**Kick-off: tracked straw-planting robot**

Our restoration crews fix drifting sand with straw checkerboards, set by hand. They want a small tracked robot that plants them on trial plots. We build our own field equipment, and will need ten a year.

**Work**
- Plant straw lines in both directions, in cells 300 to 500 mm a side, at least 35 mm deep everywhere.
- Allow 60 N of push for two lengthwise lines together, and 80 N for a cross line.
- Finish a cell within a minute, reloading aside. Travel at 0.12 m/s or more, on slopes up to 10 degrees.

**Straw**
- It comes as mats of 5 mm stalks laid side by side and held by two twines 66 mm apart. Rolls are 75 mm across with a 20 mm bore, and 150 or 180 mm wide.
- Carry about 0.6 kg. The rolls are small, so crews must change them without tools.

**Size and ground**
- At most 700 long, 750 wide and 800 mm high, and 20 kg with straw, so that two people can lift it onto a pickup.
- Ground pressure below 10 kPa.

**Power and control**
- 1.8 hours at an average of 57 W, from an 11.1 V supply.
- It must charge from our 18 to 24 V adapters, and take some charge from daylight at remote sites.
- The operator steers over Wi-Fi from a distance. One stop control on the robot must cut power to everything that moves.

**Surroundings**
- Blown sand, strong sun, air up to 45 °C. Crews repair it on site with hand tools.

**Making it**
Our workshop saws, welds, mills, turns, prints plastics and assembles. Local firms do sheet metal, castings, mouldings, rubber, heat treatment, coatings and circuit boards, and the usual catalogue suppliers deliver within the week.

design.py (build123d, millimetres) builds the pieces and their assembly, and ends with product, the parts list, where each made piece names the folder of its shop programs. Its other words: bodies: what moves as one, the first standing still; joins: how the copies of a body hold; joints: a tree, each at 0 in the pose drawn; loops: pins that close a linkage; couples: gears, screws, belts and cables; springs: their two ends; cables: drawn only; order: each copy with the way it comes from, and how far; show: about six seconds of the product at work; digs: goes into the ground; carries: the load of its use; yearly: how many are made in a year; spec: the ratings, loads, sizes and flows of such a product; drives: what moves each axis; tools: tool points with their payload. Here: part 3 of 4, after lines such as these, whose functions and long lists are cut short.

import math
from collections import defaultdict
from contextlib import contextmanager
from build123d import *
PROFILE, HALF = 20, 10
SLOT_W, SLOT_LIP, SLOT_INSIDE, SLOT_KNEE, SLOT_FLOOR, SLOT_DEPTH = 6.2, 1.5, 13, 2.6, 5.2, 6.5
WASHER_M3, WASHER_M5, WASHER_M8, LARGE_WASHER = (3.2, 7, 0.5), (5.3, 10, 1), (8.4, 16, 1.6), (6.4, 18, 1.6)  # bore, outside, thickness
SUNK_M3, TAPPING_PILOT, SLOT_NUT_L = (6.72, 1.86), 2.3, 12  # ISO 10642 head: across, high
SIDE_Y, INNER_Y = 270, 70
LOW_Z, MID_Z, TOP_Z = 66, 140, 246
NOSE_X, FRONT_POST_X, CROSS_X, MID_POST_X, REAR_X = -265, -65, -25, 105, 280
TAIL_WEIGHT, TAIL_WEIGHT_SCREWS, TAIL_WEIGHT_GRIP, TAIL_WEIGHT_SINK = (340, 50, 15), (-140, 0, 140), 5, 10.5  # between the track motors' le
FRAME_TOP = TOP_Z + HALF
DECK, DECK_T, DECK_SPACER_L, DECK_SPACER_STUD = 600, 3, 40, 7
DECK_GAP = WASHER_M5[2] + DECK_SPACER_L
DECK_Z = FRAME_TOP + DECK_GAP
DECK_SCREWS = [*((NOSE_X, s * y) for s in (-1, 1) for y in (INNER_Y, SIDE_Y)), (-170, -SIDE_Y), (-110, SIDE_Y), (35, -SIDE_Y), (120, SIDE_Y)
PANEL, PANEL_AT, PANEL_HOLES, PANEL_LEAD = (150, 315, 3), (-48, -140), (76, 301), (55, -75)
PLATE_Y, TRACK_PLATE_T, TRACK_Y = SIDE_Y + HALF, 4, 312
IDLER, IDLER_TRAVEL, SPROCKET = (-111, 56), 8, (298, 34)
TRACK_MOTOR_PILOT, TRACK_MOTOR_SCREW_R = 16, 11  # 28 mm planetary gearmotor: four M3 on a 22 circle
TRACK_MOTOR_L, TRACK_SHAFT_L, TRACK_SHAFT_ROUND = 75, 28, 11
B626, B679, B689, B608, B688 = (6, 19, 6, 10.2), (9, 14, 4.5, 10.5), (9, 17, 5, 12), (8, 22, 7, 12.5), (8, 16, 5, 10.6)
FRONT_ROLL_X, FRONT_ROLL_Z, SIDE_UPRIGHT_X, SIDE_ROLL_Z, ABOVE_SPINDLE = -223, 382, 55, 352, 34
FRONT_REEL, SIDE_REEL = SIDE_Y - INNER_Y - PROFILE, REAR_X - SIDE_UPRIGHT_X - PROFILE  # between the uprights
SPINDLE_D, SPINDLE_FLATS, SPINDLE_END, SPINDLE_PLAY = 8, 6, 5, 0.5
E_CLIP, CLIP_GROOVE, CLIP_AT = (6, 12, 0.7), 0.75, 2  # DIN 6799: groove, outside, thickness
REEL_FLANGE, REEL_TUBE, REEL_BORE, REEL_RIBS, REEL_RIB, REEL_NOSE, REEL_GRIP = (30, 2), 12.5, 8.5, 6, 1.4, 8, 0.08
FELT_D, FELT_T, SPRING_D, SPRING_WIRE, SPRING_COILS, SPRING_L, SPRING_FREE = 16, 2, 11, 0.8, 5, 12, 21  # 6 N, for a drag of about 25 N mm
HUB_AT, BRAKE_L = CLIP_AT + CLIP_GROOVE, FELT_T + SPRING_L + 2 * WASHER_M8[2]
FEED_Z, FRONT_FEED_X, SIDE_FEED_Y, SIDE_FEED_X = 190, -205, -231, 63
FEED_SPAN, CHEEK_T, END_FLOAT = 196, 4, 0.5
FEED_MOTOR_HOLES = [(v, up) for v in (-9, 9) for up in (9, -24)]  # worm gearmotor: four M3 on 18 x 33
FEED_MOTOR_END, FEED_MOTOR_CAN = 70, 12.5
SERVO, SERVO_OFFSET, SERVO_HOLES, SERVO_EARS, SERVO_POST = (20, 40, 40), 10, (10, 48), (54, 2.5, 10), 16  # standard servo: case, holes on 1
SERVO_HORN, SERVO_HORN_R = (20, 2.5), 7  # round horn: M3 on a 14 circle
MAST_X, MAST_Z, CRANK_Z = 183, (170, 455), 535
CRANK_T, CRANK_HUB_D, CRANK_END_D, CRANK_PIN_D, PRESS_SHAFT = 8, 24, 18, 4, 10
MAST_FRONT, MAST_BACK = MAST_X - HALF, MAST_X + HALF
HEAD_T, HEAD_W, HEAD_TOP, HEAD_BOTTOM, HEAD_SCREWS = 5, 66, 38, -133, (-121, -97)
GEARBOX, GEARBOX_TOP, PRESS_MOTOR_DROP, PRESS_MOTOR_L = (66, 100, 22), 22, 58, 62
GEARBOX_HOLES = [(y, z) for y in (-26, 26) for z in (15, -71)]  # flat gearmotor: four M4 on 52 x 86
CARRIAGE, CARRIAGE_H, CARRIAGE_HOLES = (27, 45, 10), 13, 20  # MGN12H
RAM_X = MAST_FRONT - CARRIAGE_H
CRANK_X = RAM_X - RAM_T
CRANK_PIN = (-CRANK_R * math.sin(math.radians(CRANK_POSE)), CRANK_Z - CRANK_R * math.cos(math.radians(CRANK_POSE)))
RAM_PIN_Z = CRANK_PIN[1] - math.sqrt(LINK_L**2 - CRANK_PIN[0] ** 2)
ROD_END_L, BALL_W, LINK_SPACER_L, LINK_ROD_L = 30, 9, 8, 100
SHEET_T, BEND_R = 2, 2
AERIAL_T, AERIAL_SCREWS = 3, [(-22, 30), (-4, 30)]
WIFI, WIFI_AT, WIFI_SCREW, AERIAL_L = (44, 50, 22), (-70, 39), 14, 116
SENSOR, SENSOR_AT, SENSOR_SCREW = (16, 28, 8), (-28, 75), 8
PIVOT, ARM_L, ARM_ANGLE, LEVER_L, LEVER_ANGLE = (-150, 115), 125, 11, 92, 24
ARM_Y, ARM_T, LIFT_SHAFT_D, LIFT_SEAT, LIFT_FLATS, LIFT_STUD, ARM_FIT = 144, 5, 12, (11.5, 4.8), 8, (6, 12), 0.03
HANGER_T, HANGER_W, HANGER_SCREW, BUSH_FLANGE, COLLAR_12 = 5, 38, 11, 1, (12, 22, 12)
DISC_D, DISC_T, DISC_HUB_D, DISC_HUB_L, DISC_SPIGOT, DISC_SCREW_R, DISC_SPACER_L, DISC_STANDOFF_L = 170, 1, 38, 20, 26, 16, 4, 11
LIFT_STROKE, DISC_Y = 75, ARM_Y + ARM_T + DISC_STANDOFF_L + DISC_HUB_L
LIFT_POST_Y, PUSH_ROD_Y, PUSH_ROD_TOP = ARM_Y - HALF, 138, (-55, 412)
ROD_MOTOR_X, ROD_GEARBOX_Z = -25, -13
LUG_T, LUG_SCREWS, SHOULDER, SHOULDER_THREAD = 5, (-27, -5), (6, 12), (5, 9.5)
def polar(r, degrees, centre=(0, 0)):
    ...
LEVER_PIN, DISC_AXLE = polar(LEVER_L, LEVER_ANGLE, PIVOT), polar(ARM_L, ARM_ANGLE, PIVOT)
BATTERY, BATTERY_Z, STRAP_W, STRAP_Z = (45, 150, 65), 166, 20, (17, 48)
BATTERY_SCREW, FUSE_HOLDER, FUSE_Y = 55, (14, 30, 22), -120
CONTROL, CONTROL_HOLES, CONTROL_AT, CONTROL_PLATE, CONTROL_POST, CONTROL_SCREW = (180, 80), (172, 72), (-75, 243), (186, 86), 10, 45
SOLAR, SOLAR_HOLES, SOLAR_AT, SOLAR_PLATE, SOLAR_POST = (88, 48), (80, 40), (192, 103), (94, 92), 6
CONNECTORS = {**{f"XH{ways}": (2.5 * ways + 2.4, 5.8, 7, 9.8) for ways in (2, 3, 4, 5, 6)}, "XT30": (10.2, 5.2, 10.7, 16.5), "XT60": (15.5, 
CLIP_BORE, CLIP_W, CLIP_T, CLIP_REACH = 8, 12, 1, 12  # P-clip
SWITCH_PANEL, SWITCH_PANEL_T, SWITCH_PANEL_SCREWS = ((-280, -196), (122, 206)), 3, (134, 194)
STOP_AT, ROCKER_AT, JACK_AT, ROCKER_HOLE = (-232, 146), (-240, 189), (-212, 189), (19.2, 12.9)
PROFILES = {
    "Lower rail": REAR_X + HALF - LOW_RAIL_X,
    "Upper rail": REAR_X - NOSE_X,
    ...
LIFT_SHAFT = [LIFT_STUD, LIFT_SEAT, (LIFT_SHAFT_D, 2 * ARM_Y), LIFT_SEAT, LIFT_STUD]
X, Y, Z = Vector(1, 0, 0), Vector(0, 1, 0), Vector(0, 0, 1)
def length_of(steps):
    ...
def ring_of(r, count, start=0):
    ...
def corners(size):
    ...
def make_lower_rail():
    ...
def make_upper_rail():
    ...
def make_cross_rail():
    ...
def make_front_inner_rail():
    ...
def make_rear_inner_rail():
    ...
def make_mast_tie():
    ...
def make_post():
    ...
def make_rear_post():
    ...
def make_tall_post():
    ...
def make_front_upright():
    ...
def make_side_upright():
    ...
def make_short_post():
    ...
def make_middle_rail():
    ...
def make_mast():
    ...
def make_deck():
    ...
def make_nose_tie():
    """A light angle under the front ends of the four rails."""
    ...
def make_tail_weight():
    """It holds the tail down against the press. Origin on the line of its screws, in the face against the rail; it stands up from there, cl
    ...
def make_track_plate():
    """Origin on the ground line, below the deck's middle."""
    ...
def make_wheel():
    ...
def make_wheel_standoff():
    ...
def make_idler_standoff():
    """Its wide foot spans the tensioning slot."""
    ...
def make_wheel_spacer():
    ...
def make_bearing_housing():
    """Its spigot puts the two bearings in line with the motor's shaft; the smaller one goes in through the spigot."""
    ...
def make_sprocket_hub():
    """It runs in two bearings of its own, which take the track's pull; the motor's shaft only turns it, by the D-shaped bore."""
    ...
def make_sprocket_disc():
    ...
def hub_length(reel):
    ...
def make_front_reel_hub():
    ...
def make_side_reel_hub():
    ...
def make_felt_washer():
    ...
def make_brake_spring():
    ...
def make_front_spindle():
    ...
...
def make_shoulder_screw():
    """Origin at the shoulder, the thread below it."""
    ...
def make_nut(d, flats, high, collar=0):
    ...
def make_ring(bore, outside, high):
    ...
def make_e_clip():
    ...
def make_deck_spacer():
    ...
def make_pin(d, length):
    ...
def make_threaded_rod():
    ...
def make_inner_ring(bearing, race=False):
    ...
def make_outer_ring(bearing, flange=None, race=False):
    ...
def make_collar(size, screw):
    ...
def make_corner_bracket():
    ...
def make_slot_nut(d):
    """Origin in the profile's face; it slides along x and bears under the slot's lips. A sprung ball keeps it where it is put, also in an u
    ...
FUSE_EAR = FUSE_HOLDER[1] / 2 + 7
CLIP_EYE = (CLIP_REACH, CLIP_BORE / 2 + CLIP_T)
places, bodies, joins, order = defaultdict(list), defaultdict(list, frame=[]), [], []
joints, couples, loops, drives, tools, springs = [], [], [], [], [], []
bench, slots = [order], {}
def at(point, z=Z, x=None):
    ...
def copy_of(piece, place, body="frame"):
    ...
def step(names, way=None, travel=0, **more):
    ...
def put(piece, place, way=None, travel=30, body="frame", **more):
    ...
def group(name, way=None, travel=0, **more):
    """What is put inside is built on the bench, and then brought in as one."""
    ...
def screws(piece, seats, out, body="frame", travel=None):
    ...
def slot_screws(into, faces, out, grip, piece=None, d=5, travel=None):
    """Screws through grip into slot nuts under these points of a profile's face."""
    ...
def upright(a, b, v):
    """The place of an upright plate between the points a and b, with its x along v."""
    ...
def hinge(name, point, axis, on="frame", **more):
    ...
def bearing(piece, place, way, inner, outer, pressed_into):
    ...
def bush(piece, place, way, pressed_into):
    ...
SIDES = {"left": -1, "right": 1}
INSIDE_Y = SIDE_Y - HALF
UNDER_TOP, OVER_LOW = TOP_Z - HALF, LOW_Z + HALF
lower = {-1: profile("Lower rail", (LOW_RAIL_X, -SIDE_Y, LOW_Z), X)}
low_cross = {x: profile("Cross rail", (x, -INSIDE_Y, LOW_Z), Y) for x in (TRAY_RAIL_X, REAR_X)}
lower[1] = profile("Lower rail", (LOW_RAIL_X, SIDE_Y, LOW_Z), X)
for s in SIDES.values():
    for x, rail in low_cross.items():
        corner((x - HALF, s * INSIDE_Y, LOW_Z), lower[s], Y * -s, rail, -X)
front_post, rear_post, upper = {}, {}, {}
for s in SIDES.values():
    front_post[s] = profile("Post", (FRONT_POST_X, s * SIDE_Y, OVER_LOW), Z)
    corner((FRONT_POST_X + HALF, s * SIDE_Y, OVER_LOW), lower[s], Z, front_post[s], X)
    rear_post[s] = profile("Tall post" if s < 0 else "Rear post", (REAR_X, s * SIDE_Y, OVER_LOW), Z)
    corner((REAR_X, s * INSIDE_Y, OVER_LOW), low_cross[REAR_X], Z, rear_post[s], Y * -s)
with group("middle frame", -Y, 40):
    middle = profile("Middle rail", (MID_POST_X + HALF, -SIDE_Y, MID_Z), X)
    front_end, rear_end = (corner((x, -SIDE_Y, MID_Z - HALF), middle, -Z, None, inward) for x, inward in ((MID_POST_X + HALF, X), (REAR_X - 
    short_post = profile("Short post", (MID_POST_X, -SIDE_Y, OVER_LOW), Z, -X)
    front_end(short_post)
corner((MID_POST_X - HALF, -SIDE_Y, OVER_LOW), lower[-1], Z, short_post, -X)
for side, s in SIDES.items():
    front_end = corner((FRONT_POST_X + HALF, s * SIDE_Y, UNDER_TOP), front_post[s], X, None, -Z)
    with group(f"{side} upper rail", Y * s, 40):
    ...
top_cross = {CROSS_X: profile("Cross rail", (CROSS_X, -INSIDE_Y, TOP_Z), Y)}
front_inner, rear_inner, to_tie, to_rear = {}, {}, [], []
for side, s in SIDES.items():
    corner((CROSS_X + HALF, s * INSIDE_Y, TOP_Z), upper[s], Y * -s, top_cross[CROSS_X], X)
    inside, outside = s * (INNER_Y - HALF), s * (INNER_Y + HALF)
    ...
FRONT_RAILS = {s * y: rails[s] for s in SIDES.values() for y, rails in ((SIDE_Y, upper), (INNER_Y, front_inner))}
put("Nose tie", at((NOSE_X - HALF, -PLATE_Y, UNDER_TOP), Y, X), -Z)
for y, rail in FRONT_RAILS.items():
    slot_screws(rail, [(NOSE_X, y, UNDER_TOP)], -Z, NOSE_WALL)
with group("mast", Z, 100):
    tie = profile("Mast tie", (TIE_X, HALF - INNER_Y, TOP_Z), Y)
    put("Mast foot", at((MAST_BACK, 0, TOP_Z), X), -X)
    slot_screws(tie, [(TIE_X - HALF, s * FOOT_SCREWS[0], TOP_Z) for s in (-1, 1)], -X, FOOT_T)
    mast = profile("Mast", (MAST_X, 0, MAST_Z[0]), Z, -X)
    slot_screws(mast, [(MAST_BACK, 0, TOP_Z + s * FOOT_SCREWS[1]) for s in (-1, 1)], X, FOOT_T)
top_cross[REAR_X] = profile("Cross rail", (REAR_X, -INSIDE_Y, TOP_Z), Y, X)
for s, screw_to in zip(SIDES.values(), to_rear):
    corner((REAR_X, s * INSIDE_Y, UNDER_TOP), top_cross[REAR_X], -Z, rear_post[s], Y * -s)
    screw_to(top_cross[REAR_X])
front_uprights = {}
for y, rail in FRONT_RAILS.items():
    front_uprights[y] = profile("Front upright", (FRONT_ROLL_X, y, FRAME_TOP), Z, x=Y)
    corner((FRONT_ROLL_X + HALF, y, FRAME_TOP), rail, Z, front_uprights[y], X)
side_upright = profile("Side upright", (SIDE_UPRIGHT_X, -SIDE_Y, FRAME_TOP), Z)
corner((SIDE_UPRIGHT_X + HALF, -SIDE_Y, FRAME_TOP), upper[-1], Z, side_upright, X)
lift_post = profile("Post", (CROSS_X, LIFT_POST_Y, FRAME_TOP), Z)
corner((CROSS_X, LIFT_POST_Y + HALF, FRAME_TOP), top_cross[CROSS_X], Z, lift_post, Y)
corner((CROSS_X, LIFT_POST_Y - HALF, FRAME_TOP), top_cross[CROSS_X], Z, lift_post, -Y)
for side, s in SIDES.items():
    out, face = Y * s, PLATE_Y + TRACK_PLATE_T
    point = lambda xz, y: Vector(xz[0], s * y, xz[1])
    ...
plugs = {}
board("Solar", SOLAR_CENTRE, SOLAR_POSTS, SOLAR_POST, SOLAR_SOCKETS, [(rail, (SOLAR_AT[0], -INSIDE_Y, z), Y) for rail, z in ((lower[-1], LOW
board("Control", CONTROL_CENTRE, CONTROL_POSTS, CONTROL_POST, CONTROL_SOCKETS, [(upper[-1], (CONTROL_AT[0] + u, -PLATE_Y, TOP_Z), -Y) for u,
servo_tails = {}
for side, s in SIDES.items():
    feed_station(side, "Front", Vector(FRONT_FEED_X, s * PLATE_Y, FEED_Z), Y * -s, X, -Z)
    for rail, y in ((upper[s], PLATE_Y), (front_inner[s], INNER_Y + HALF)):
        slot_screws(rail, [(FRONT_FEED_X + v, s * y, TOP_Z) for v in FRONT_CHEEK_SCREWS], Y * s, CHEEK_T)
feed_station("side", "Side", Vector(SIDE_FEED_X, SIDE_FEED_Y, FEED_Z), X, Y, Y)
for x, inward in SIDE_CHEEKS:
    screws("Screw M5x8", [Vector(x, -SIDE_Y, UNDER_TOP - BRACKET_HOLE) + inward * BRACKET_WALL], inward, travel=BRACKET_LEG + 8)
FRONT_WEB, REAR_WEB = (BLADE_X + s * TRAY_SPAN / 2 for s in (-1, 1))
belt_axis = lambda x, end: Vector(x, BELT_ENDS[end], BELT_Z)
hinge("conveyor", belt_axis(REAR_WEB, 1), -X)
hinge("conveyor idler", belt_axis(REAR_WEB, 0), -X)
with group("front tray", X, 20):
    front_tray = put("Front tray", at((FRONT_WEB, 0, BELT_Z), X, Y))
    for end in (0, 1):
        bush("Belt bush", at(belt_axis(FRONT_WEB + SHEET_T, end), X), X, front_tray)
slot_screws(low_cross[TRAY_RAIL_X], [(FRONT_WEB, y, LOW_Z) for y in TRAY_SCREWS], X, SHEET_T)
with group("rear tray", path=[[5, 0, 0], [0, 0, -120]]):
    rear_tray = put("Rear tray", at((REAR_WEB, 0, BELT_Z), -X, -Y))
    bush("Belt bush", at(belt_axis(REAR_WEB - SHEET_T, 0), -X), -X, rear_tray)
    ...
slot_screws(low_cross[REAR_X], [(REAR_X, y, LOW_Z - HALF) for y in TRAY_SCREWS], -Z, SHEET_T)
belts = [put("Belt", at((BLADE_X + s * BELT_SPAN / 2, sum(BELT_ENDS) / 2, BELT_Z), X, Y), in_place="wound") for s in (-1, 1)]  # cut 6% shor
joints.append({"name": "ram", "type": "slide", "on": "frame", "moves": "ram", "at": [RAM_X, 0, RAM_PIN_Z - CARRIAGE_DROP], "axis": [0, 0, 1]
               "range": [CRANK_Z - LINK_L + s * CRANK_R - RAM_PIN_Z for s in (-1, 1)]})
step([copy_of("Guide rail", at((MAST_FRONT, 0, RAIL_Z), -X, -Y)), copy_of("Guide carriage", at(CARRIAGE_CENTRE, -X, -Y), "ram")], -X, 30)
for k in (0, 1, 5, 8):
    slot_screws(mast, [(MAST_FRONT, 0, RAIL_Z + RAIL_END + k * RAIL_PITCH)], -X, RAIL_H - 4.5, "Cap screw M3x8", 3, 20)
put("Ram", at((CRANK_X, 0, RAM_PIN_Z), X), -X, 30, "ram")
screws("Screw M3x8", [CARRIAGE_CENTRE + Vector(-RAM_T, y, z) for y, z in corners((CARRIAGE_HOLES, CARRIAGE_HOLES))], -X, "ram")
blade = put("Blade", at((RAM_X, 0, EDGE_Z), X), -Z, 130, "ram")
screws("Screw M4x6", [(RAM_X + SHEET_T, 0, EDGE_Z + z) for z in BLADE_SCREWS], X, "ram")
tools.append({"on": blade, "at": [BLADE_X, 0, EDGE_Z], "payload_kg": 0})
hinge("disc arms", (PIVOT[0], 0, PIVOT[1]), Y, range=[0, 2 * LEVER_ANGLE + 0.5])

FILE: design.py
HANGER_Y, ARM_WAY = INNER_Y + HALF, Vector(*polar(1, ARM_ANGLE)).rotate(Axis.X, 90)
for side, s in SIDES.items():
    point = lambda xz, y: Vector(xz[0], s * y, xz[1])
    with group(f"{side} hanger", Y * s, 20):
        hanger = put("Hanger", upright(point(PIVOT, HANGER_Y), point(PIVOT, HANGER_Y + HANGER_T), X))
        bush("Lift bush", at(point(PIVOT, HANGER_Y + HANGER_T), Y * s), Y * s, hanger)
    slot_screws(front_inner[s], [(PIVOT[0] + k * HANGER_SCREW, s * HANGER_Y, TOP_Z) for k in (-1, 1)], Y * s, HANGER_T)
lift_shaft = put("Lift shaft", at((PIVOT[0], length_of(LIFT_SHAFT) / 2, PIVOT[1]), -Y, ARM_WAY), Y, 330, "disc arms")
discs = []
for side, s in SIDES.items():
    out, body, hub_y = Y * s, f"{side} disc", DISC_Y - DISC_HUB_L
    point = lambda xz, y: Vector(xz[0], s * y, xz[1])
    collar = point(PIVOT, HANGER_Y + HANGER_T + BUSH_FLANGE + 0.1)
    put("Collar 12", at(collar, out, -Z), out, 80, "disc arms")
    screws("Set screw M6x5", [collar + out * (COLLAR_12[2] / 2) - Z * (COLLAR_12[1] / 2)], -Z, "disc arms")
    hinge(body, point(DISC_AXLE, hub_y), -Y, on="disc arms")
    with group(f"{side} disc arm", out, 25):
        hub = put("Disc hub", at(point(DISC_AXLE, hub_y), out), body=body)
        bearing("Disc bearing", at(point(DISC_AXLE, hub_y), out), -out, "disc arms", body, hub)
        put("Disc spacer", at(point(DISC_AXLE, hub_y + B608[2]), out), out, 20, "disc arms")
        bearing("Disc bearing", at(point(DISC_AXLE, hub_y + B608[2] + DISC_SPACER_L), out), out, "disc arms", body, hub)
        discs.append(put("Disc", at(point(DISC_AXLE, hub_y + DISC_HUB_L), out), out, 10, body))
        screws("Screw M3x8", [point(polar(DISC_SCREW_R, 90 * k, DISC_AXLE), hub_y + DISC_HUB_L + DISC_T) for k in range(4)], out, body)
        screws("Cap screw M8x45", [point(DISC_AXLE, hub_y + 2 * B608[2] + DISC_SPACER_L)], out, "disc arms")
        put("Disc standoff", at(point(DISC_AXLE, ARM_Y + ARM_T), out), -out, 30, "disc arms")
        joins.append([put("Disc arm", at(point(PIVOT, ARM_Y + ARM_T * (s > 0)), -Y, ARM_WAY), -out, 22, "disc arms"), lift_shaft, "press"])
        put("Locknut M8", at(point(DISC_AXLE, ARM_Y), -out), -out, 16, "disc arms")
    tools.append({"on": discs[-1], "at": list(point(DISC_AXLE, DISC_Y) - Z * (DISC_D / 2)), "payload_kg": 0})
    put("Large washer M6", at(point(PIVOT, ARM_Y + ARM_T), out), out, 14, "disc arms")
    put("Locknut M6", at(point(PIVOT, ARM_Y + ARM_T + LARGE_WASHER[2]), out), out, 14, "disc arms")
TOP_PIN, LOW_PIN = (Vector(x, PUSH_ROD_Y, z) for x, z in (PUSH_ROD_TOP, LEVER_PIN))
ROD_WAY = (LOW_PIN - TOP_PIN).normalized()
put("Push rod lug", at((TOP_PIN.X, ARM_Y + LUG_T, TOP_PIN.Z), -Y), Y, 20)
slot_screws(lift_post, [(CROSS_X, ARM_Y, TOP_PIN.Z + z) for z in LUG_SCREWS], Y, LUG_T)
PUSH_ROD = [copy_of(piece, at(pin, -ROD_WAY, ROD_WAY.cross(Y)), body) for piece, pin, body in (("Push rod case", TOP_PIN, "push rod swing"), ("Push rod", LOW_PIN, "lift"))]
step(PUSH_ROD, -Y, 30)
for pin, body in ((TOP_PIN, "frame"), (LOW_PIN, "disc arms")):
    put("Shoulder screw", at((pin.X, ARM_Y, pin.Z), -Y), -Y, 25, body)
    put("Thin nut M5", at((pin.X, ARM_Y + ARM_T, pin.Z), Y), Y, 6, body)
hinge("push rod swing", TOP_PIN, Y, range=[-3, 3])
joints.append({"name": "lift", "type": "slide", "on": "push rod swing", "moves": "lift", "at": list(LOW_PIN), "axis": list(ROD_WAY), "range": [0, LIFT_STROKE]})
loops.append({"between": ["lift", "disc arms"], "at": list(LOW_PIN), "axis": list(Y)})
drives.append({"joint": "lift", "by": PUSH_ROD, "rated": 150, "peak": 200, "speed": 15, "brake": True})

# Tail weight, battery and switches
put("Tail weight", at((REAR_X + HALF, 0, LOW_Z), X), X, 40)
slot_screws(low_cross[REAR_X], [(REAR_X + HALF, y, LOW_Z) for y in TAIL_WEIGHT_SCREWS], X, TAIL_WEIGHT_GRIP, travel=25)
BATTERY_BASE = Vector(REAR_X - HALF - SHEET_T - BATTERY[0] / 2, 0, BATTERY_Z)
battery_tray = put("Battery tray", at(BATTERY_BASE - (BATTERY[0] / 2, 0, SHEET_T)), -Z, 30)
slot_screws(top_cross[REAR_X], [(REAR_X, s * BATTERY_SCREW, UNDER_TOP) for s in (-1, 1)], -Z, SHEET_T)
battery = put("Battery", at(BATTERY_BASE), Y, BATTERY[1] + 5)
for z in STRAP_Z:
    strap = put("Battery strap", at(BATTERY_BASE + Z * z), in_place="tied")
    joins += [[strap, battery_tray, "tie"], [strap, battery, "tie"]]  # it shuts by hook and loop
put("Battery fuse", at((REAR_X, FUSE_Y, UNDER_TOP), -Z), -Z, 10)
slot_screws(top_cross[REAR_X], [(REAR_X, FUSE_Y, UNDER_TOP)], -Z, 3)
PANEL_X = REAR_X + HALF + SWITCH_PANEL_T
with group("switch panel", X, 40):
    switch_panel = put("Switch panel", at((REAR_X + HALF, *STOP_AT), X))
    for piece, nut, spot in (("Stop button", "Stop button nut", STOP_AT), ("Charging socket", "Thin nut M8x1", JACK_AT)):
        put(piece, at((PANEL_X, *spot), X), X, 25)
        put(nut, at((REAR_X + HALF, *spot), -X), -X, 25)
    joins.append([put("Main switch", at((PANEL_X, *ROCKER_AT), X), X, 20), switch_panel, "snap"])
slot_screws(rear_post[-1], [(REAR_X + HALF, -SIDE_Y, z) for z in SWITCH_PANEL_SCREWS], X, SWITCH_PANEL_T)

TIES = [(top_cross[CROSS_X], (CROSS_X, y, TOP_Z), Y, -X) for y in (-200, -120)] + [(rear_inner[s], (x, s * INNER_Y, TOP_Z), X, Y) for s in SIDES.values() for x in (50, 130)]
TIES += [(rear_post[1], (REAR_X, SIDE_Y, z), Z, -Y) for z in (125, 190)]
for rail, centre, along, across in TIES:
    joins.append([put("Cable tie", at(centre, along, across), in_place="tied"), rail, "tie"])

clips = {}  # these keep the long leads off the left track
for use, rail, face, out, reach in (("hose 1", upper[-1], (80, -PLATE_Y, TOP_Z), -Y, -Z), ("hose 2", upper[-1], (190, -PLATE_Y, TOP_Z), -Y, -Z),
                                    ("hose 3", top_cross[REAR_X], (REAR_X + HALF, -180, TOP_Z), X, Z), ("supply", middle, (128, -PLATE_Y, MID_Z), -Y, -Z),
                                    ("stop", middle, (180, -PLATE_Y, MID_Z), -Y, Z), ("battery", low_cross[REAR_X], (REAR_X, -196, OVER_LOW), Z, -X)):
    put("Cable clip", at(face, out, reach.cross(out)), out, 10)
    slot_screws(rail, [face], out, 2 * CLIP_T, travel=10)
    clips[use] = Vector(face) + reach * CLIP_EYE[0] + out * CLIP_EYE[1]

# Deck: its spacers are screwed down first, so that the deck's own screws find fixed threads
step([copy_of("Washer M5", at((*spot, FRAME_TOP))) for spot in DECK_SCREWS], Z, 10)
for x, y in DECK_SCREWS:
    slot_screws(FRONT_RAILS.get(y) or top_cross[x], [(x, y, FRAME_TOP)], Z, WASHER_M5[2], "Deck spacer", travel=10)
with group("deck", Z, 180):
    put("Deck", at((0, 0, DECK_Z)))
    put("Solar panel", at((*PANEL_AT, DECK_Z + DECK_T)), Z, 10)
    spots = [Vector(PANEL_AT[0] + x, PANEL_AT[1] + y, DECK_Z) for x, y in corners(PANEL_HOLES)]
    screws("Screw M3x12", [spot + Z * (DECK_T + PANEL[2]) for spot in spots], Z)
    step([copy_of("Locknut M3", at(spot, -Z)) for spot in spots], -Z, 8)
step([copy_of("Deck washer", at((*spot, DECK_Z + DECK_T))) for spot in DECK_SCREWS], Z, 10)
screws("Deck screw M5x10", [(*spot, DECK_Z + DECK_T + WASHER_M5[2]) for spot in DECK_SCREWS], Z)

# Mast head, crank and link
head = lambda x, spot=(0, 0): Vector(x, spot[0], CRANK_Z + spot[1])
CRANK_WAY = (Vector(0, *CRANK_PIN) - head(0)).normalized()
LINK_X = CRANK_X - LINK_SPACER_L - BALL_W / 2
LINK_TOP, LINK_END = Vector(LINK_X, *CRANK_PIN), Vector(LINK_X, 0, RAM_PIN_Z)
LINK_WAY, PIN_WAY = (LINK_END - LINK_TOP).normalized(), CRANK_WAY.cross(X)
hinge("press", head(CRANK_X), X)
hinge("link", LINK_TOP, X, on="press")
loops.append({"between": ["link", "ram"], "at": list(LINK_END), "axis": list(X)})
with group("mast head", Z, 80):
    put("Head plate", at(head(MAST_FRONT - HEAD_T), X))
    PRESS_MOTOR = [copy_of("Press motor", at(head(MAST_FRONT), -X, -Y)), copy_of("Press motor shaft", at(head(MAST_FRONT), -X, PIN_WAY), "press")]
    step(PRESS_MOTOR, X, 25)
    screws("Screw M4x12", [head(MAST_FRONT - HEAD_T, spot) for spot in GEARBOX_HOLES], -X)
    with group("aerial", X, 30):
        put("Aerial plate", at(head(MAST_FRONT), X))
        put("Wifi module", at(head(MAST_FRONT + AERIAL_T, WIFI_AT), X), X, 10)
        screws("Screw M3x10", [head(MAST_FRONT, spot) for spot in WIFI_SCREWS], -X)
        put("Aerial", at(head(MAST_FRONT + AERIAL_T + WIFI[2] / 2, WIFI_AT) + Z * (WIFI[1] / 2)), Z, 10)
        put("Top switch", at(head(MAST_FRONT, SENSOR_AT), -X, -Y), -X, 10)
        screws("Screw M3x8", [head(MAST_FRONT + AERIAL_T, spot) for spot in SENSOR_SCREWS], X)
    screws("Screw M4x8", [head(MAST_FRONT + AERIAL_T, spot) for spot in AERIAL_SCREWS], X)
slot_screws(mast, [head(MAST_FRONT, (0, z)) for z in HEAD_SCREWS], -X, HEAD_T)
drives.append({"joint": "press", "by": PRESS_MOTOR, "rated": 8, "peak": 15, "speed": 36})
crank = put("Crank", at(head(CRANK_X), X, CRANK_WAY), -X, 15, "press")
joins.append([put("Crank pin", at(head(CRANK_X + CRANK_T / 2) - PIN_WAY * (CRANK_HUB_D / 2), PIN_WAY, X), -PIN_WAY, 28, "press"), crank, "press"])
LINK_ENDS = ((LINK_TOP, LINK_WAY, "press"), (LINK_END, -LINK_WAY, "ram"))
for pin, _, body in LINK_ENDS:
    put("Link spacer", at(pin + X * (BALL_W / 2), X), -X, 10, body)
with group("link", -X, 15):
    put("Link rod", at((LINK_TOP + LINK_END) / 2 - LINK_WAY * (LINK_ROD_L / 2), -LINK_WAY, X), body="link")
    for pin, way, body in LINK_ENDS:
        put("Thin nut M6", at(pin + way * ROD_END_L, way, X.cross(way)), -way, 16, "link")
        step([copy_of("Rod end", at(pin, X, way), "link"), copy_of("Rod end ball", at(pin, X, way), body)], -way, 12)
put("Thin nut M6", at((RAM_X, 0, RAM_PIN_Z), X), -Y, 25, "ram")  # held behind the ram in a spanner, and jammed once the screw is tight
for pin, _, body in LINK_ENDS:
    screws("Cap screw M6x25", [pin - X * (BALL_W / 2)], -X, body)


def reel(name, kind, span, start, w, axis, posts):
    """A straw roll between two uprights; start is on its axis in the first one's inner face. The spindle lifts out whole, and a new roll goes on over the brake."""
    body, on_axis, rests = f"{name} roll", lambda along: at(start + w * along, w, Z), []
    for post, face, out in zip(posts, (start, start + w * span), (w, -w)):  # it lies on a slot nut in each upright, which a set screw locks
        slot_screws(post, [face - Z * (SPINDLE_D + SLOT_NUT_L) / 2], out, 6 - SLOT_DEPTH, "Set screw M5x6")
        rests.append(slots[post][1][-1])
    with group(body, Z, 80):
        spindle = put(f"{kind} spindle", on_axis(-SPINDLE_END))
        put("E-clip", on_axis(HUB_AT - E_CLIP[2]), Z.cross(w), 12)
        hub = put(f"{kind} reel hub", on_axis(HUB_AT), w, span + 10, body)
        along, brake = HUB_AT + hub_length(span), []
        for piece, high in (("Felt washer", FELT_T), ("Washer M8", WASHER_M8[2]), ("Brake spring", SPRING_L), ("Washer M8", WASHER_M8[2])):
            brake.append((put(piece, on_axis(along), w, 30), ["frame", list(start + w * along)]))
            along += high
        put("E-clip", on_axis(along), Z.cross(w), 12)
        joins.append([put(f"{kind} straw roll", on_axis(HUB_AT + REEL_FLANGE[1]), w, span + 10, body), hub, "press"])
    joins.extend([spindle, nut, "rests"] for nut in rests)
    springs.append({"copy": brake[2][0], "from": brake[2][1], "to": brake[3][1]})
    tools.append({"on": spindle, "at": list(start + w * (span / 2)), "payload_kg": 0.2})
    hinge(body, start, axis, holds_by=[brake[0][0], hub])


for side, s in SIDES.items():
    reel(side, "Front", FRONT_REEL, Vector(FRONT_ROLL_X, s * INSIDE_Y, FRONT_ROLL_Z), Y * -s, Y, (front_uprights[s * SIDE_Y], front_uprights[s * INNER_Y]))
reel("side", "Side", SIDE_REEL, Vector(SIDE_UPRIGHT_X + HALF, -SIDE_Y, SIDE_ROLL_Z), X, -X, (side_upright, rear_post[-1]))

# ---------------------------------------------------------------- leads

RED, BLACK = "#b3231c plastic", "#161616 plastic"
POWER, PAIR = ((2.4, RED), (2.4, BLACK)), ((1.6, RED), (1.6, BLACK))  # 1.5 and 0.34 mm2
WITH_ENCODER, SERVO_LEAD, SERIAL = (*PAIR, (3, BLACK)), (*PAIR, (1.2, BLACK)), ((2, RED), (2, RED))
THREE_CORE, TWIN, SLEEVE = ((3, BLACK),), ((2, BLACK),), ((CLIP_BORE, "black rubber"),)
cables = []

def loom(cores, *points, radius=30, end="frame", twist=None):
    """Cores side by side along a run of straights, with each corner as round as its legs allow; twist: the leg along which they take a quarter turn."""
    points = [Vector(p) for p in points]
    legs = [b - a for a, b in zip(points, points[1:])]
    ways, room = [leg.normalized() for leg in legs], [leg.length * (0.97 if k in (0, len(legs) - 1) else 0.49) for k, leg in enumerate(legs)]
    across = (X - ways[0] * ways[0].X).normalized()
    stations = [(points[0], ways[0], across)]
    for k, (a, b) in enumerate(zip(ways, ways[1:])):
        back = min(radius * math.tan(math.radians(a.get_angle(b)) / 2), room[k], room[k + 1])
        across = across.rotate(Axis((0, 0, 0), a), 90 * (k == twist))
        stations.append((points[k + 1] - a * back, a, across))
        across = across.rotate(Axis((0, 0, 0), a.cross(b)), a.get_angle(b))
        stations.append((points[k + 1] + b * back, b, across))
    stations.append((points[-1], ways[-1], across))
    offset = -sum(d for d, _ in cores) / 2
    for d, finish in cores:
        through = [["frame", list(point + side * (offset + d / 2)), list(way)] for point, way, side in stations]
        through[-1][0] = end
        cables.append({"d": d, "finish": finish, "through": through})
        offset += d


def out_of(plug, reach=14):
    return plugs[plug], plugs[plug] - Y * reach


def over_board(plug):
    """From the upper row, back over the board's top edge and in under the deck."""
    start, bight = out_of(plug, 12)
    return start, bight, (start.X, bight.Y, UNDER_DECK), (start.X, -SIDE_Y, UNDER_DECK)


def up_into(point, side):
    """A hanging loop that ends in the underside of a feed motor."""
    return point + side - Z * 28, point - Z * 28, point


def through(clip, way, shift=(0, 0, 0), reach=18):
    return [clips[clip] + shift + way * (s * reach) for s in (-1, 1)]


def to_battery_clip(shift):
    """In over the left lower rail, and along the rear one."""
    return [*(Vector(260, y, clips["battery"].Z) + shift for y in (OUTSIDE, -240)), *through("battery", Y, shift, 16)]


def lane(plug, k):
    """On the rails' top, in the k-th lane from their middle: along the cross rail, then back along the left inner rail."""
    x, y = CROSS_X + k * LANE, -INNER_Y - k * LANE
    return *over_board(plug), (x, 40 - SIDE_Y, ON_RAIL), (x, y, ON_RAIL)


def across_frame(plug, y):
    """Straight over the rails, from the upper row as far as y."""
    return *over_board(plug), (plugs[plug].X, 50 - SIDE_Y, ON_RAIL), (plugs[plug].X, y, ON_RAIL)


def under_board(plug, y):
    """From the lower row, down, and back along the board's lower edge to the side feed."""
    start, bight = out_of(plug, 17)
    return start, bight, (start.X + 6, bight.Y + 6, UNDER_BOARD), (30, y, UNDER_BOARD + 15)


LANE, UNDER_DECK, ON_RAIL, UNDER_BOARD = 6, DECK_Z - 4, FRAME_TOP + 2, CONTROL_AT[1] - CONTROL[1] / 2 - 16
OUTSIDE, BEHIND, OVER_FRAME, ON_POST, OVER_MIDDLE = -PLATE_Y - 16, REAR_X + HALF + 6, FRAME_TOP + DECK_GAP / 2, REAR_X + HALF + 2, MID_Z + HALF + 4
FEED_TAIL_Z, FEED_CAN = FEED_Z - FEED_MOTOR_END, CHEEK_T + FEED_MOTOR_CAN
FEED_TAILS = {s: Vector(FRONT_FEED_X, s * (PLATE_Y + FEED_CAN), FEED_TAIL_Z) for s in SIDES.values()}
TRACK_TAILS = {s: [Vector(SPROCKET[0], s * (PLATE_Y - TRACK_MOTOR_L - reach), SPROCKET[1]) for reach in (14, 0)] for s in SIDES.values()}
PRESS_TAIL = head(MAST_FRONT + GEARBOX[2] + PRESS_MOTOR_L, (0, -PRESS_MOTOR_DROP))
LIFT_TAIL = (places["Push rod case"][0] * Pos(ROD_MOTOR_X, 0, ROD_GEARBOX_Z)).position
WIFI_TAIL = head(MAST_FRONT + AERIAL_T + WIFI[2] / 2, WIFI_AT) - Z * (WIFI[1] / 2)
SENSOR_TAIL = head(MAST_FRONT - SENSOR[2] / 2, SENSOR_AT) + Z * (SENSOR[1] / 2)
PANEL_TAIL = Vector(PANEL_AT[0] + PANEL_LEAD[0], PANEL_AT[1] + PANEL_LEAD[1], DECK_Z + DECK_T)
BATTERY_TAIL = BATTERY_BASE + (0, -BATTERY[1] / 2, sum(STRAP_Z) / 2)
FUSE_IN, FUSE_OUT = (Vector(REAR_X, FUSE_Y - FUSE_EAR + s * FUSE_HOLDER[1] / 2, UNDER_TOP - 14) for s in (1, -1))
CONVEYOR_TAIL = belt_axis(REAR_WEB + FEED_MOTOR_CAN, 1) + Z * FEED_MOTOR_END
STOP_TAIL, ROCKER_TAIL, JACK_TAIL = (Vector(PANEL_X - depth, *spot) for depth, spot in ((22, STOP_AT), (17, ROCKER_AT), (13, JACK_AT)))
HOSE_X, HOSE_Y = 218, -30
HOSE = [(26, OUTSIDE + 4, 226), through("hose 1", X)[0], through("hose 2", X, reach=40)[1], (BEHIND + 9, OUTSIDE - 4, 226), (BEHIND + 9, -240, 245), *through("hose 3", Y, reach=28),
        (REAR_X, -125, OVER_FRAME), (HOSE_X, -110, OVER_FRAME), (HOSE_X, HOSE_Y, OVER_FRAME), (HOSE_X, HOSE_Y, 355), (288, 35, 455)]

loom(WITH_ENCODER, *lane("left track", 1), (BEHIND + 6, -INNER_Y - LANE, ON_RAIL), TRACK_TAILS[-1][0] + Z * 165, *TRACK_TAILS[-1], radius=18)
loom(WITH_ENCODER, *over_board("right track"), (2 * CROSS_X, -INNER_Y, OVER_FRAME), (20, INNER_Y - 4, ON_RAIL), (BEHIND, INNER_Y - 4, ON_RAIL), (ON_POST, SIDE_Y, TOP_Z),
     (ON_POST, SIDE_Y, 100), TRACK_TAILS[1][0] + Z * 50, *TRACK_TAILS[1], radius=18, twist=6)
loom(WITH_ENCODER, *over_board("conveyor"), (plugs["conveyor"].X, -INNER_Y, OVER_FRAME), (plugs["conveyor"].X, INNER_Y + 4, OVER_FRAME), (35, INNER_Y + 4, ON_RAIL), (215, INNER_Y + 4, ON_RAIL),
     (CONVEYOR_TAIL.X, 130, OVER_FRAME), CONVEYOR_TAIL + Z * 100, CONVEYOR_TAIL, radius=18)
loom(SERVO_LEAD, *out_of("left cutter", 17), (-150, OUTSIDE, 150), servo_tails["left"][0] + (15, -40, 0), *servo_tails["left"], radius=14)
loom(SERVO_LEAD, *across_frame("right cutter", 100), (-178, 120, 225), (-178, 130, 135), *servo_tails["right"], radius=14)
loom(SERVO_LEAD, *out_of("side cutter", 17), (5, OUTSIDE, 180), (15, -205, 150), servo_tails["side"][0] + (0, 24, 15), *servo_tails["side"], radius=14)
loom(WITH_ENCODER, *out_of("left feed", 17), FEED_TAILS[-1] + (45, -8, 40), *up_into(FEED_TAILS[-1], X * 40))
loom(WITH_ENCODER, *across_frame("right feed", PLATE_Y + 20), FEED_TAILS[1] + (45, 2, 50), *up_into(FEED_TAILS[1], X * 40), radius=18)
loom(WITH_ENCODER, *under_board("side feed", -PLATE_Y - 8), *up_into(Vector(SIDE_FEED_X - FEED_CAN, SIDE_FEED_Y, FEED_TAIL_Z), X * -32))
loom(WITH_ENCODER, *out_of("press", 17), plugs["press"] + (33, -11, 2), *HOSE, PRESS_TAIL + (53, 28, 8), PRESS_TAIL + X * 28, PRESS_TAIL)
loom(SLEEVE, *HOSE)
loom(WITH_ENCODER, *across_frame("lift", INNER_Y), LIFT_TAIL + (-8, -28, -137), LIFT_TAIL + (-8, -28, 40), LIFT_TAIL + Z * 40, LIFT_TAIL, end="push rod swing")
loom(SERIAL, *lane("wifi", 0), (MAST_X + 3, -INNER_Y, ON_RAIL), *((MAST_X + 3, -HALF - 3, z) for z in (280, 420)), WIFI_TAIL - Z * 50, WIFI_TAIL, radius=18)
loom(THREE_CORE, *lane("top switch", -1), (MAST_X - 4, LANE - INNER_Y, ON_RAIL), *((MAST_X - 4, -HALF - 2, z) for z in (280, 425)),
     *(SENSOR_TAIL + (17, -14, z) for z in (-165, 15)), SENSOR_TAIL + Z * 15, SENSOR_TAIL, radius=18)
loom(PAIR, *under_board("stop", OUTSIDE - 4), *through("stop", X), (257, -PLATE_Y - 5, OVER_MIDDLE), (257, STOP_AT[0], OVER_MIDDLE), (262, *STOP_AT), STOP_TAIL, radius=8)
loom(POWER, *under_board("supply", OUTSIDE), *through("supply", X, (0, 0, -1), 14), *out_of("out")[::-1], radius=14)
loom(PAIR, *out_of("panel"), *through("supply", -X, (0, 0, 1.5), 14), (55, -PLATE_Y - 8, 150), (PANEL_TAIL.X, -PLATE_Y, 195), PANEL_TAIL - Z * 80, PANEL_TAIL, radius=14)
loom(PAIR, *out_of("charger", 18), (266, OUTSIDE, OVER_MIDDLE), (266, JACK_AT[0] + 8, OVER_MIDDLE), JACK_TAIL - X * 13, JACK_TAIL, radius=8)
loom(TWIN, *out_of("thermistor", 24), (262, OUTSIDE - 4, OVER_MIDDLE), (262, -190, OVER_MIDDLE), BATTERY_TAIL + (-10, -40, 0), BATTERY_TAIL - X * 10, radius=14)
loom(POWER, *out_of("switch", 18), *to_battery_clip((0, 0, 1.3)), (267, -176, 120), (267, -225, 172), ROCKER_TAIL - X * 9, ROCKER_TAIL, radius=8)
# The battery's plus lead has its fuse 70 mm from the pack
for core, s, ends in ((POWER[0], 1, [FUSE_OUT - Y * 25, FUSE_OUT]), (POWER[1], -1, [BATTERY_TAIL + (0, -60, 0), BATTERY_TAIL])):
    loom([core], *(point + X * s * 3.6 for point in out_of("battery", 12)), *to_battery_clip((s * 1.2, 0, -1.3)), (264 + s * 1.2, -168, 100), (264 + s * 1.2, -182, 180), *ends, radius=10)
loom(POWER[:1], BATTERY_TAIL + X * 7, BATTERY_TAIL + (7, -16, 0), FUSE_IN + Y * 16, FUSE_IN, radius=10)

# ---------------------------------------------------------------- the product


def tapped(d, spots, depth, top=0):
    pitch = {3: 0.5, 4: 0.7, 5: 0.8, 6: 1}[d]
    return [{"male": False, "d": d, "pitch": pitch, "from": [*spot, top], "to": [*spot, top + depth]} for spot in spots]


def thread(male, d, pitch, a, b):
    return [{"male": male, "d": d, "pitch": pitch, "from": list(a), "to": list(b)}]


def made(material, finish, *names, **more):
    return {name: {"folder": name.lower().replace(" ", "_"), "material": material, "finish": finish, **more} for name in names}


def unit(bought, material, finish, grams, **more):
    return {"bought": bought, "material": material, "finish": finish, "grams": grams, **more}


BUTTON_SCREWS = [(3, 4), (3, 6), (3, 8), (3, 10), (3, 12), (3, 22), (4, 6), (4, 8), (4, 12), (5, 8), (5, 10)]
CAP_SCREWS = [(3, 8), (6, 25), (6, 60), (8, 45)]
TRACK_MOTOR = "planetary gear motor 28 mm, 12 V 15 W, 100:1, 60 rpm, with Hall encoder"
FEED_MOTOR = "worm gear motor 46 x 32, 12 V 12 W, 95 rpm, with Hall encoder"
PRESS_GEARMOTOR = "flat spur gear motor 66 x 100, 12 V 12 W, 750:1, 6 rpm, with Hall encoder"
ACTUATOR = "linear actuator 12 V 12 W, 150 N, stroke 75, self-locking, with end switches, wiper and position potentiometer"
CUTTER_SERVO = "standard servo 40 x 20, 12 V 12 W, 3 N m, 180 degrees, sealed, with metal horn"
GUIDE, ROD_END, F688, BEARING_689 = "linear guide MGN12H x 220", "rod end SI6 M6", "flanged ball bearing F688-2RS 8 x 16 x 5", "ball bearing 689-2RS 9 x 17 x 5"
BEARING_679 = "ball bearing 679-2RS 9 x 14 x 4.5"
PLUG_KINDS = {kind: (f"JST XH, {kind[2]} ways, 3 A", "#e8e4d8 plastic", 1) for kind in CONNECTORS} | {"XT30": ("XT30, 15 A", "#d9b21e plastic", 1), "XT60": ("XT60, 30 A", "#d9b21e plastic", 3.5)}

pieces = {
    **made("aluminium 6063-T6", "aluminium", *PROFILES, "Nose tie"),
    **made("acrylic", "#f6f5f3 plastic", "Deck"),
    **made("aluminium 5052-H32", "aluminium", "Front motor cheek", "Front end cheek", "Mast foot", "Head plate",
           "Hanger", "Push rod lug", "Solar plate", "Servo plate", "Knife cover"),
    **made("aluminium 5052-H32", "black anodised", "Track plate", "Front tray", "Chute", "Side motor cheek", "Side end cheek", "Aerial plate", "Control plate", "Switch panel"),
    **made("steel DC01", "black paint", "Rear tray", "Battery tray"),
    **made("steel", "black paint", "Tail weight"),
    **made("aluminium 6061-T6", "aluminium", "Wheel", "Wheel standoff", "Idler standoff", "Wheel spacer", "Bearing housing", "Drive core", "Idler core", "Belt drive roller", "Belt idler roller",
           "Link spacer", "Disc arm", "Disc hub", "Disc spacer", "Disc standoff", "Front spindle", "Side spindle"),
    **made("aluminium 6061-T6", "black anodised", "Crank"),
    **made("stainless steel 304", "stainless steel", "Sprocket disc", "Ram", "Blade", "Disc", "Brake spring"),
    **made("stainless steel 303", "stainless steel", "Sprocket hub"),
    **made("aluminium 7075-T6", "aluminium", "Lift shaft",
           threads=[t for z in (0, length_of(LIFT_SHAFT[:-1])) for t in thread(True, 6, 1, (0, 0, z), (0, 0, z + LIFT_STUD[1]))]),
    **made("stainless steel 420", "stainless steel", "Knife"),
    **made("PETG", "#5a3c22 plastic", "Front reel hub", "Side reel hub"),
    **made("felt", "grey felt", "Felt washer"),
    **made("foam", "#d9d2b8 foam", "Roller sleeve", "Idler sleeve"),
    **made("PETG", "dark grey plastic", "Front mat guide", "Side mat guide"),
    **made("FR4", "black", "Control board"),
    **made("FR4", "green", "Solar board"),
    **{f"Screw M{d}x{length}": {"bought": f"ISO7380 M{d}x{length}"} for d, length in BUTTON_SCREWS},
    **{f"Cap screw M{d}x{length}": {"bought": f"ISO4762 M{d}x{length}"} for d, length in CAP_SCREWS},
    "Sunk screw M3x8": {"bought": "ISO10642 M3x8"},
    "Deck screw M5x10": {"bought": "ISO7380 M5x10", "finish": "white paint"},
    "Deck spacer": unit("hexagon spacer M5 x 40, 10 across flats, male and female", "aluminium", "aluminium", 9,
                        threads=thread(True, 5, 0.8, (0, 0, 0), (0, 0, -DECK_SPACER_STUD)) + tapped(5, [(0, 0)], -10, DECK_SPACER_L)),
    "Deck washer": {"bought": "NYLON M5", "finish": "white plastic"},
    **{f"Set screw M{size}": {"bought": f"ISO4026 M{size}"} for size in ("4x4", "4x8", "5x6", "6x5")},
    **{f"Tapping screw 2.9x{length}": {"bought": f"TAPPING 2.9x{length}"} for length in (9.5, 13)},
    "Shoulder screw": unit("shoulder screw 6 x 12, M5, class 12.9", "steel", "blackened steel", 6.5, threads=thread(True, 5, 0.8, (0, 0, 0), (0, 0, -SHOULDER_THREAD[1]))),
    "Locknut M3": {"bought": "ISO10511 M3"},
    "Locknut M6": {"bought": "ISO7040 M6"},
    "Locknut M8": {"bought": "ISO7040 M8"},
    "Thin nut M5": {"bought": "ISO4035 M5"},
    "Thin nut M6": {"bought": "ISO4035 M6"},
    "Thin nut M8x1": {"bought": "ISO4035 M8x1"},
    **{f"Washer M{d}": {"bought": f"ISO7089 M{d}"} for d in (3, 5, 8)},
    "E-clip": {"bought": f"DIN6799 {E_CLIP[0]}"},
    "Large washer M6": unit("large washer DIN 9021 M6", "steel", "zinc steel", 2.8),
    **{f"Standoff M3x{length}": {"bought": f"STANDOFF M3x{length}"} for length in (SOLAR_POST, CONTROL_POST, SERVO_POST)},
    "Crank pin": {"bought": "ISO2338 4x24"},
    "Link rod": {"bought": "ROD M6x100"},
    "Corner bracket": unit("die-cast corner bracket 2028 for 20 mm profile", "aluminium A380", "aluminium", 11),
    **{f"Slot nut M{d}": unit(f"T-slot nut M{d} with spring ball, slot 6", "steel", "zinc steel", 2, threads=tapped(d, [(0, 0)], -4.4, -0.8)) for d in (3, 5)},
    "Collar 12": unit("shaft collar DIN 705 A 12", "steel", "zinc steel", 24, threads=thread(False, 6, 1, *((d / 2, 0, COLLAR_12[2] / 2) for d in COLLAR_12[:2]))),
    **{f"{name} bearing {ring} ring": {"bought": f"BEARING {size}"} for name, size in (("Wheel", 626), ("Disc", 608)) for ring in ("inner", "outer")},
    "Drive bearing inner ring": unit(BEARING_689, "bearing steel", "steel", 1.5),
    "Drive bearing outer ring": unit(BEARING_689, "bearing steel", "steel", 3),
    "Spigot bearing inner ring": unit(BEARING_679, "bearing steel", "steel", 0.7),
    "Spigot bearing outer ring": unit(BEARING_679, "bearing steel", "steel", 1.3),
    "Roller bearing inner ring": unit(F688, "bearing steel", "steel", 1.5),
    "Roller bearing outer ring": unit(F688, "bearing steel", "steel", 3),
    "Lift bush": unit("flanged polymer plain bearing 12 x 14 x 6", "acetal (POM)", "dark grey plastic", 1),
    "Belt bush": unit("flanged polymer plain bearing 8 x 10 x 4", "acetal (POM)", "dark grey plastic", 0.4),
    "Belt": unit("round belt 3 mm, polyurethane, rough", "TPU", "black rubber", 7.5),
    "Track": unit("track chain, 45 wide, 79 pinned plastic links", "PA6", "#202224 plastic", 290),
    "Track motor": unit(TRACK_MOTOR, "steel", "zinc steel", 200, threads=tapped(3, ring_of(TRACK_MOTOR_SCREW_R, 4, 45), -7.5)),
    "Track motor shaft": unit(TRACK_MOTOR, "steel", "steel", 8, threads=tapped(3, [(0, 0)], -9, TRACK_SHAFT_L)),
    "Feed motor": unit(FEED_MOTOR, "zinc", "zinc steel", 160, threads=tapped(3, FEED_MOTOR_HOLES, -6.5)),
    "Feed motor shaft": unit(FEED_MOTOR, "steel", "steel", 5),
    "Servo": unit(CUTTER_SERVO, "PA6-GF30", "black plastic", 60),
    "Servo horn": unit(CUTTER_SERVO, "aluminium", "aluminium", 5, threads=tapped(3, HORN_SCREWS, -SERVO_HORN[1])),
    "Press motor": unit(PRESS_GEARMOTOR, "zinc", "zinc steel", 600, threads=tapped(4, GEARBOX_HOLES, -9)),
    "Press motor shaft": unit(PRESS_GEARMOTOR, "steel", "steel", 18),
    "Push rod case": unit(ACTUATOR, "aluminium", "aluminium", 260),
    "Push rod": unit(ACTUATOR, "stainless steel 304", "stainless steel", 40),
    "Guide rail": unit(GUIDE, "steel", "steel", 143),
    "Guide carriage": unit(GUIDE, "steel", "steel", 54, threads=tapped(3, corners((CARRIAGE_HOLES, CARRIAGE_HOLES)), -3.5)),
    "Rod end": unit(ROD_END, "steel", "zinc steel", 20, threads=thread(False, 6, 1, (ROD_END_L, 0, 0), (ROD_END_L - 14, 0, 0))),
    "Rod end ball": unit(ROD_END, "steel", "steel", 5),
    "Front straw roll": unit("straw mat 150 wide, sewn and wound", "straw", "#e3c28a paint", 180),
    "Side straw roll": unit("straw mat 180 wide, sewn and wound", "straw", "#e3c28a paint", 215),
    "Solar panel": unit("solar panel 18 V 7 W, 315 x 150", "glass-fibre laminate", "#2a2b2e plastic", 230),
    "Battery": unit("lithium-ion battery pack 11.1 V 10 Ah with protection board and thermistor", "cells", "#1c2430 plastic", 680),
    "Battery strap": unit("hook-and-loop strap 20 wide", "fabric", "black fabric", 4),
    "Battery fuse": unit("in-line fuse holder, splash-proof, with a 15 A blade fuse", "PA6", "black plastic", 12),
    "Cable clip": unit("P-clip for 8 mm, M5", "PA6", "black plastic", 1),
    "Cable tie": unit("cable tie 3.6 x 150", "PA6", "black plastic", 0.5, flexible=True),
    **{f"{half} {kind}": unit(f"{name} {rating}", "PA6", finish, grams)
       for kind, (rating, finish, grams) in PLUG_KINDS.items() for half, name in (("Socket", "board socket"), ("Plug", "cable plug"))},
    "Wifi module": unit("Wi-Fi serial module in case, 5 V 1.5 W, SMA socket", "ABS", "black plastic", 40,
                        threads=tapped(3, [(0, -WIFI_SCREW), (0, WIFI_SCREW)], 8.5) + thread(True, 6.35, 0.706, (0, WIFI[1] / 2, WIFI[2] / 2), (0, WIFI[1] / 2 + 6, WIFI[2] / 2))),
    "Aerial": unit("rod aerial 2.4 GHz, SMA plug", "TPE", "black plastic", 10, threads=thread(False, 6.35, 0.706, (0, 0, 0), (0, 0, 6))),
    "Top switch": unit("flat inductive proximity sensor 12 V, NPN, range 4 on all metals", "PBT-GF30", "black plastic", 15, threads=tapped(3, [(0, -SENSOR_SCREW), (0, SENSOR_SCREW)], 6.5)),
    "Stop button": unit("emergency stop switch 16 mm, latching, 24 V 3 A", "PA6", "#a82620 plastic", 18, threads=thread(True, 16, 1, (0, 0, 0), (0, 0, -22))),
    "Stop button nut": unit("panel nut M16x1", "PA6", "black plastic", 1, threads=thread(False, 16, 1, (0, 0, 0), (0, 0, 4))),
    "Main switch": {"bought": "SWITCH rocker"},
    "Charging socket": {"bought": "JACK 5.5x2.1"},
}


def copies(piece, shape):
    return [place * shape for place in places[piece]]


if __name__ == "__main__":
    assembly = Compound(children=[
        *copies("Lower rail", make_lower_rail()),  # Lower rail
        *copies("Upper rail", make_upper_rail()),  # Upper rail
        *copies("Cross rail", make_cross_rail()),  # Cross rail
        *copies("Front inner rail", make_front_inner_rail()),  # Front inner rail
        *copies("Rear inner rail", make_rear_inner_rail()),  # Rear inner rail
        *copies("Mast tie", make_mast_tie()),  # Mast tie
        *copies("Post", make_post()),  # Post
        *copies("Rear post", make_rear_post()),  # Rear post
        *copies("Tall post", make_tall_post()),  # Tall post
        *copies("Front upright", make_front_upright()),  # Front upright
        *copies("Side upright", make_side_upright()),  # Side upright
        *copies("Short post", make_short_post()),  # Short post
        *copies("Middle rail", make_middle_rail()),  # Middle rail
        *copies("Mast", make_mast()),  # Mast
        *copies("Nose tie", make_nose_tie()),  # Nose tie
        *copies("Deck spacer", make_deck_spacer()),  # Deck spacer
        *copies("Deck", make_deck()),  # Deck
        *copies("Front motor cheek", make_front_motor_cheek()),  # Front motor cheek
        *copies("Front end cheek", make_front_end_cheek()),  # Front end cheek
        *copies("Mast foot", make_mast_foot()),  # Mast foot
        *copies("Head plate", make_head_plate()),  # Head plate
        *copies("Hanger", make_hanger()),  # Hanger
        *copies("Disc arm", make_disc_arm()),  # Disc arm
        *copies("Push rod lug", make_push_rod_lug()),  # Push rod lug
        *copies("Battery tray", make_battery_tray()),  # Battery tray
        *copies("Solar plate", make_solar_plate()),  # Solar plate
        *copies("Track plate", make_track_plate()),  # Track plate
        *copies("Front tray", make_front_tray()),  # Front tray
        *copies("Rear tray", make_rear_tray()),  # Rear tray
        *copies("Tail weight", make_tail_weight()),  # Tail weight
        *copies("Side motor cheek", make_side_motor_cheek()),  # Side motor cheek
        *copies("Side end cheek", make_side_end_cheek()),  # Side end cheek
        *copies("Aerial plate", make_aerial_plate()),  # Aerial plate
        *copies("Control plate", make_control_plate()),  # Control plate
        *copies("Switch panel", make_switch_panel()),  # Switch panel
        *copies("Wheel", make_wheel()),  # Wheel
        *copies("Wheel standoff", make_wheel_standoff()),  # Wheel standoff
        *copies("Idler standoff", make_idler_standoff()),  # Idler standoff
        *copies("Wheel spacer", make_wheel_spacer()),  # Wheel spacer
        *copies("Bearing housing", make_bearing_housing()),  # Bearing housing
        *copies("Sprocket hub", make_sprocket_hub()),  # Sprocket hub
        *copies("Drive core", make_drive_core()),  # Drive core
        *copies("Idler core", make_idler_core()),  # Idler core
        *copies("Belt drive roller", make_belt_drive_roller()),  # Belt drive roller
        *copies("Belt idler roller", make_belt_idler_roller()),  # Belt idler roller
        *copies("Link spacer", make_link_spacer()),  # Link spacer
        *copies("Disc hub", make_disc_hub()),  # Disc hub
        *copies("Disc spacer", make_disc_spacer()),  # Disc spacer
        *copies("Disc standoff", make_disc_standoff()),  # Disc standoff
        *copies("Front spindle", make_front_spindle()),  # Front spindle
        *copies("Side spindle", make_side_spindle()),  # Side spindle
        *copies("Crank", make_crank()),  # Crank
        *copies("Sprocket disc", make_sprocket_disc()),  # Sprocket disc
        *copies("Ram", make_ram()),  # Ram
        *copies("Blade", make_blade()),  # Blade
        *copies("Disc", make_disc()),  # Disc
        *copies("Lift shaft", make_lift_shaft()),  # Lift shaft
        *copies("Knife", make_knife()),  # Knife
        *copies("Servo plate", make_servo_plate()),  # Servo plate
        *copies("Knife cover", make_knife_cover()),  # Knife cover
        *copies("Chute", make_chute()),  # Chute
        *copies("Front reel hub", make_front_reel_hub()),  # Front reel hub
        *copies("Side reel hub", make_side_reel_hub()),  # Side reel hub
        *copies("Brake spring", make_brake_spring()),  # Brake spring
        *copies("Felt washer", make_felt_washer()),  # Felt washer
        *copies("Roller sleeve", make_roller_sleeve()),  # Roller sleeve
        *copies("Idler sleeve", make_idler_sleeve()),  # Idler sleeve
        *copies("Front mat guide", make_front_mat_guide()),  # Front mat guide
        *copies("Side mat guide", make_side_mat_guide()),  # Side mat guide
        *copies("Control board", make_control_board()),  # Control board
        *copies("Solar board", make_solar_board()),  # Solar board
        *copies("Screw M3x4", make_button_screw(3, 4)),  # Screw M3x4
        *copies("Screw M3x6", make_button_screw(3, 6)),  # Screw M3x6
        *copies("Screw M3x8", make_button_screw(3, 8)),  # Screw M3x8
        *copies("Screw M3x10", make_button_screw(3, 10)),  # Screw M3x10
        *copies("Screw M3x12", make_button_screw(3, 12)),  # Screw M3x12
        *copies("Screw M3x22", make_button_screw(3, 22)),  # Screw M3x22
        *copies("Screw M4x6", make_button_screw(4, 6)),  # Screw M4x6

        *copies("Screw M4x8", make_button_screw(4, 8)),  # Screw M4x8
        *copies("Screw M4x12", make_button_screw(4, 12)),  # Screw M4x12
        *copies("Screw M5x8", make_button_screw(5, 8)),  # Screw M5x8
        *copies("Screw M5x10", make_button_screw(5, 10)),  # Screw M5x10
        *copies("Cap screw M3x8", make_cap_screw(3, 8)),  # Cap screw M3x8
        *copies("Cap screw M6x25", make_cap_screw(6, 25)),  # Cap screw M6x25
        *copies("Cap screw M6x60", make_cap_screw(6, 60)),  # Cap screw M6x60
        *copies("Cap screw M8x45", make_cap_screw(8, 45)),  # Cap screw M8x45
        *copies("Sunk screw M3x8", make_sunk_screw(8)),  # Sunk screw M3x8
        *copies("Deck screw M5x10", make_button_screw(5, 10)),  # Deck screw M5x10
        *copies("Deck washer", make_ring(*WASHER_M5)),  # Deck washer
        *copies("Set screw M4x4", make_set_screw(4, 4)),  # Set screw M4x4
        *copies("Set screw M4x8", make_set_screw(4, 8)),  # Set screw M4x8
        *copies("Set screw M5x6", make_set_screw(5, 6)),  # Set screw M5x6
        *copies("Set screw M6x5", make_set_screw(6, 5)),  # Set screw M6x5
        *copies("Tapping screw 2.9x9.5", make_tapping_screw(9.5)),  # Tapping screw 2.9x9.5
        *copies("Tapping screw 2.9x13", make_tapping_screw(13)),  # Tapping screw 2.9x13
        *copies("Shoulder screw", make_shoulder_screw()),  # Shoulder screw
        *copies("Locknut M3", make_nut(3, 5.5, 2.4, 1.6)),  # Locknut M3
        *copies("Locknut M6", make_nut(6, 10, 5.2, 1.8)),  # Locknut M6
        *copies("Locknut M8", make_nut(8, 13, 6.8, 2.4)),  # Locknut M8
        *copies("Thin nut M5", make_nut(5, 8, 2.5)),  # Thin nut M5
        *copies("Thin nut M6", make_nut(6, 10, 3)),  # Thin nut M6
        *copies("Thin nut M8x1", make_nut(8, 13, 4)),  # Thin nut M8x1
        *copies("Washer M3", make_ring(*WASHER_M3)),  # Washer M3
        *copies("Washer M5", make_ring(*WASHER_M5)),  # Washer M5
        *copies("Washer M8", make_ring(*WASHER_M8)),  # Washer M8
        *copies("E-clip", make_e_clip()),  # E-clip
        *copies("Large washer M6", make_ring(*LARGE_WASHER)),  # Large washer M6
        *copies("Standoff M3x6", make_ring(3, CLINCH_D, SOLAR_POST)),  # Standoff M3x6
        *copies("Standoff M3x10", make_ring(3, CLINCH_D, CONTROL_POST)),  # Standoff M3x10
        *copies("Standoff M3x16", make_ring(3, CLINCH_D, SERVO_POST)),  # Standoff M3x16
        *copies("Crank pin", make_pin(CRANK_PIN_D, CRANK_HUB_D)),  # Crank pin
        *copies("Link rod", make_threaded_rod()),  # Link rod
        *copies("Corner bracket", make_corner_bracket()),  # Corner bracket
        *copies("Slot nut M3", make_slot_nut(3)),  # Slot nut M3
        *copies("Slot nut M5", make_slot_nut(5)),  # Slot nut M5
        *copies("Collar 12", make_collar(COLLAR_12, 6)),  # Collar 12
        *copies("Wheel bearing inner ring", make_inner_ring(B626)),  # Wheel bearing inner ring
        *copies("Wheel bearing outer ring", make_outer_ring(B626)),  # Wheel bearing outer ring
        *copies("Drive bearing inner ring", make_inner_ring(B689, race=True)),  # Drive bearing inner ring
        *copies("Drive bearing outer ring", make_outer_ring(B689, race=True)),  # Drive bearing outer ring
        *copies("Spigot bearing inner ring", make_inner_ring(B679, race=True)),  # Spigot bearing inner ring
        *copies("Spigot bearing outer ring", make_outer_ring(B679, race=True)),  # Spigot bearing outer ring
        *copies("Disc bearing inner ring", make_inner_ring(B608)),  # Disc bearing inner ring
        *copies("Disc bearing outer ring", make_outer_ring(B608)),  # Disc bearing outer ring
        *copies("Roller bearing inner ring", make_inner_ring(B688, race=True)),  # Roller bearing inner ring
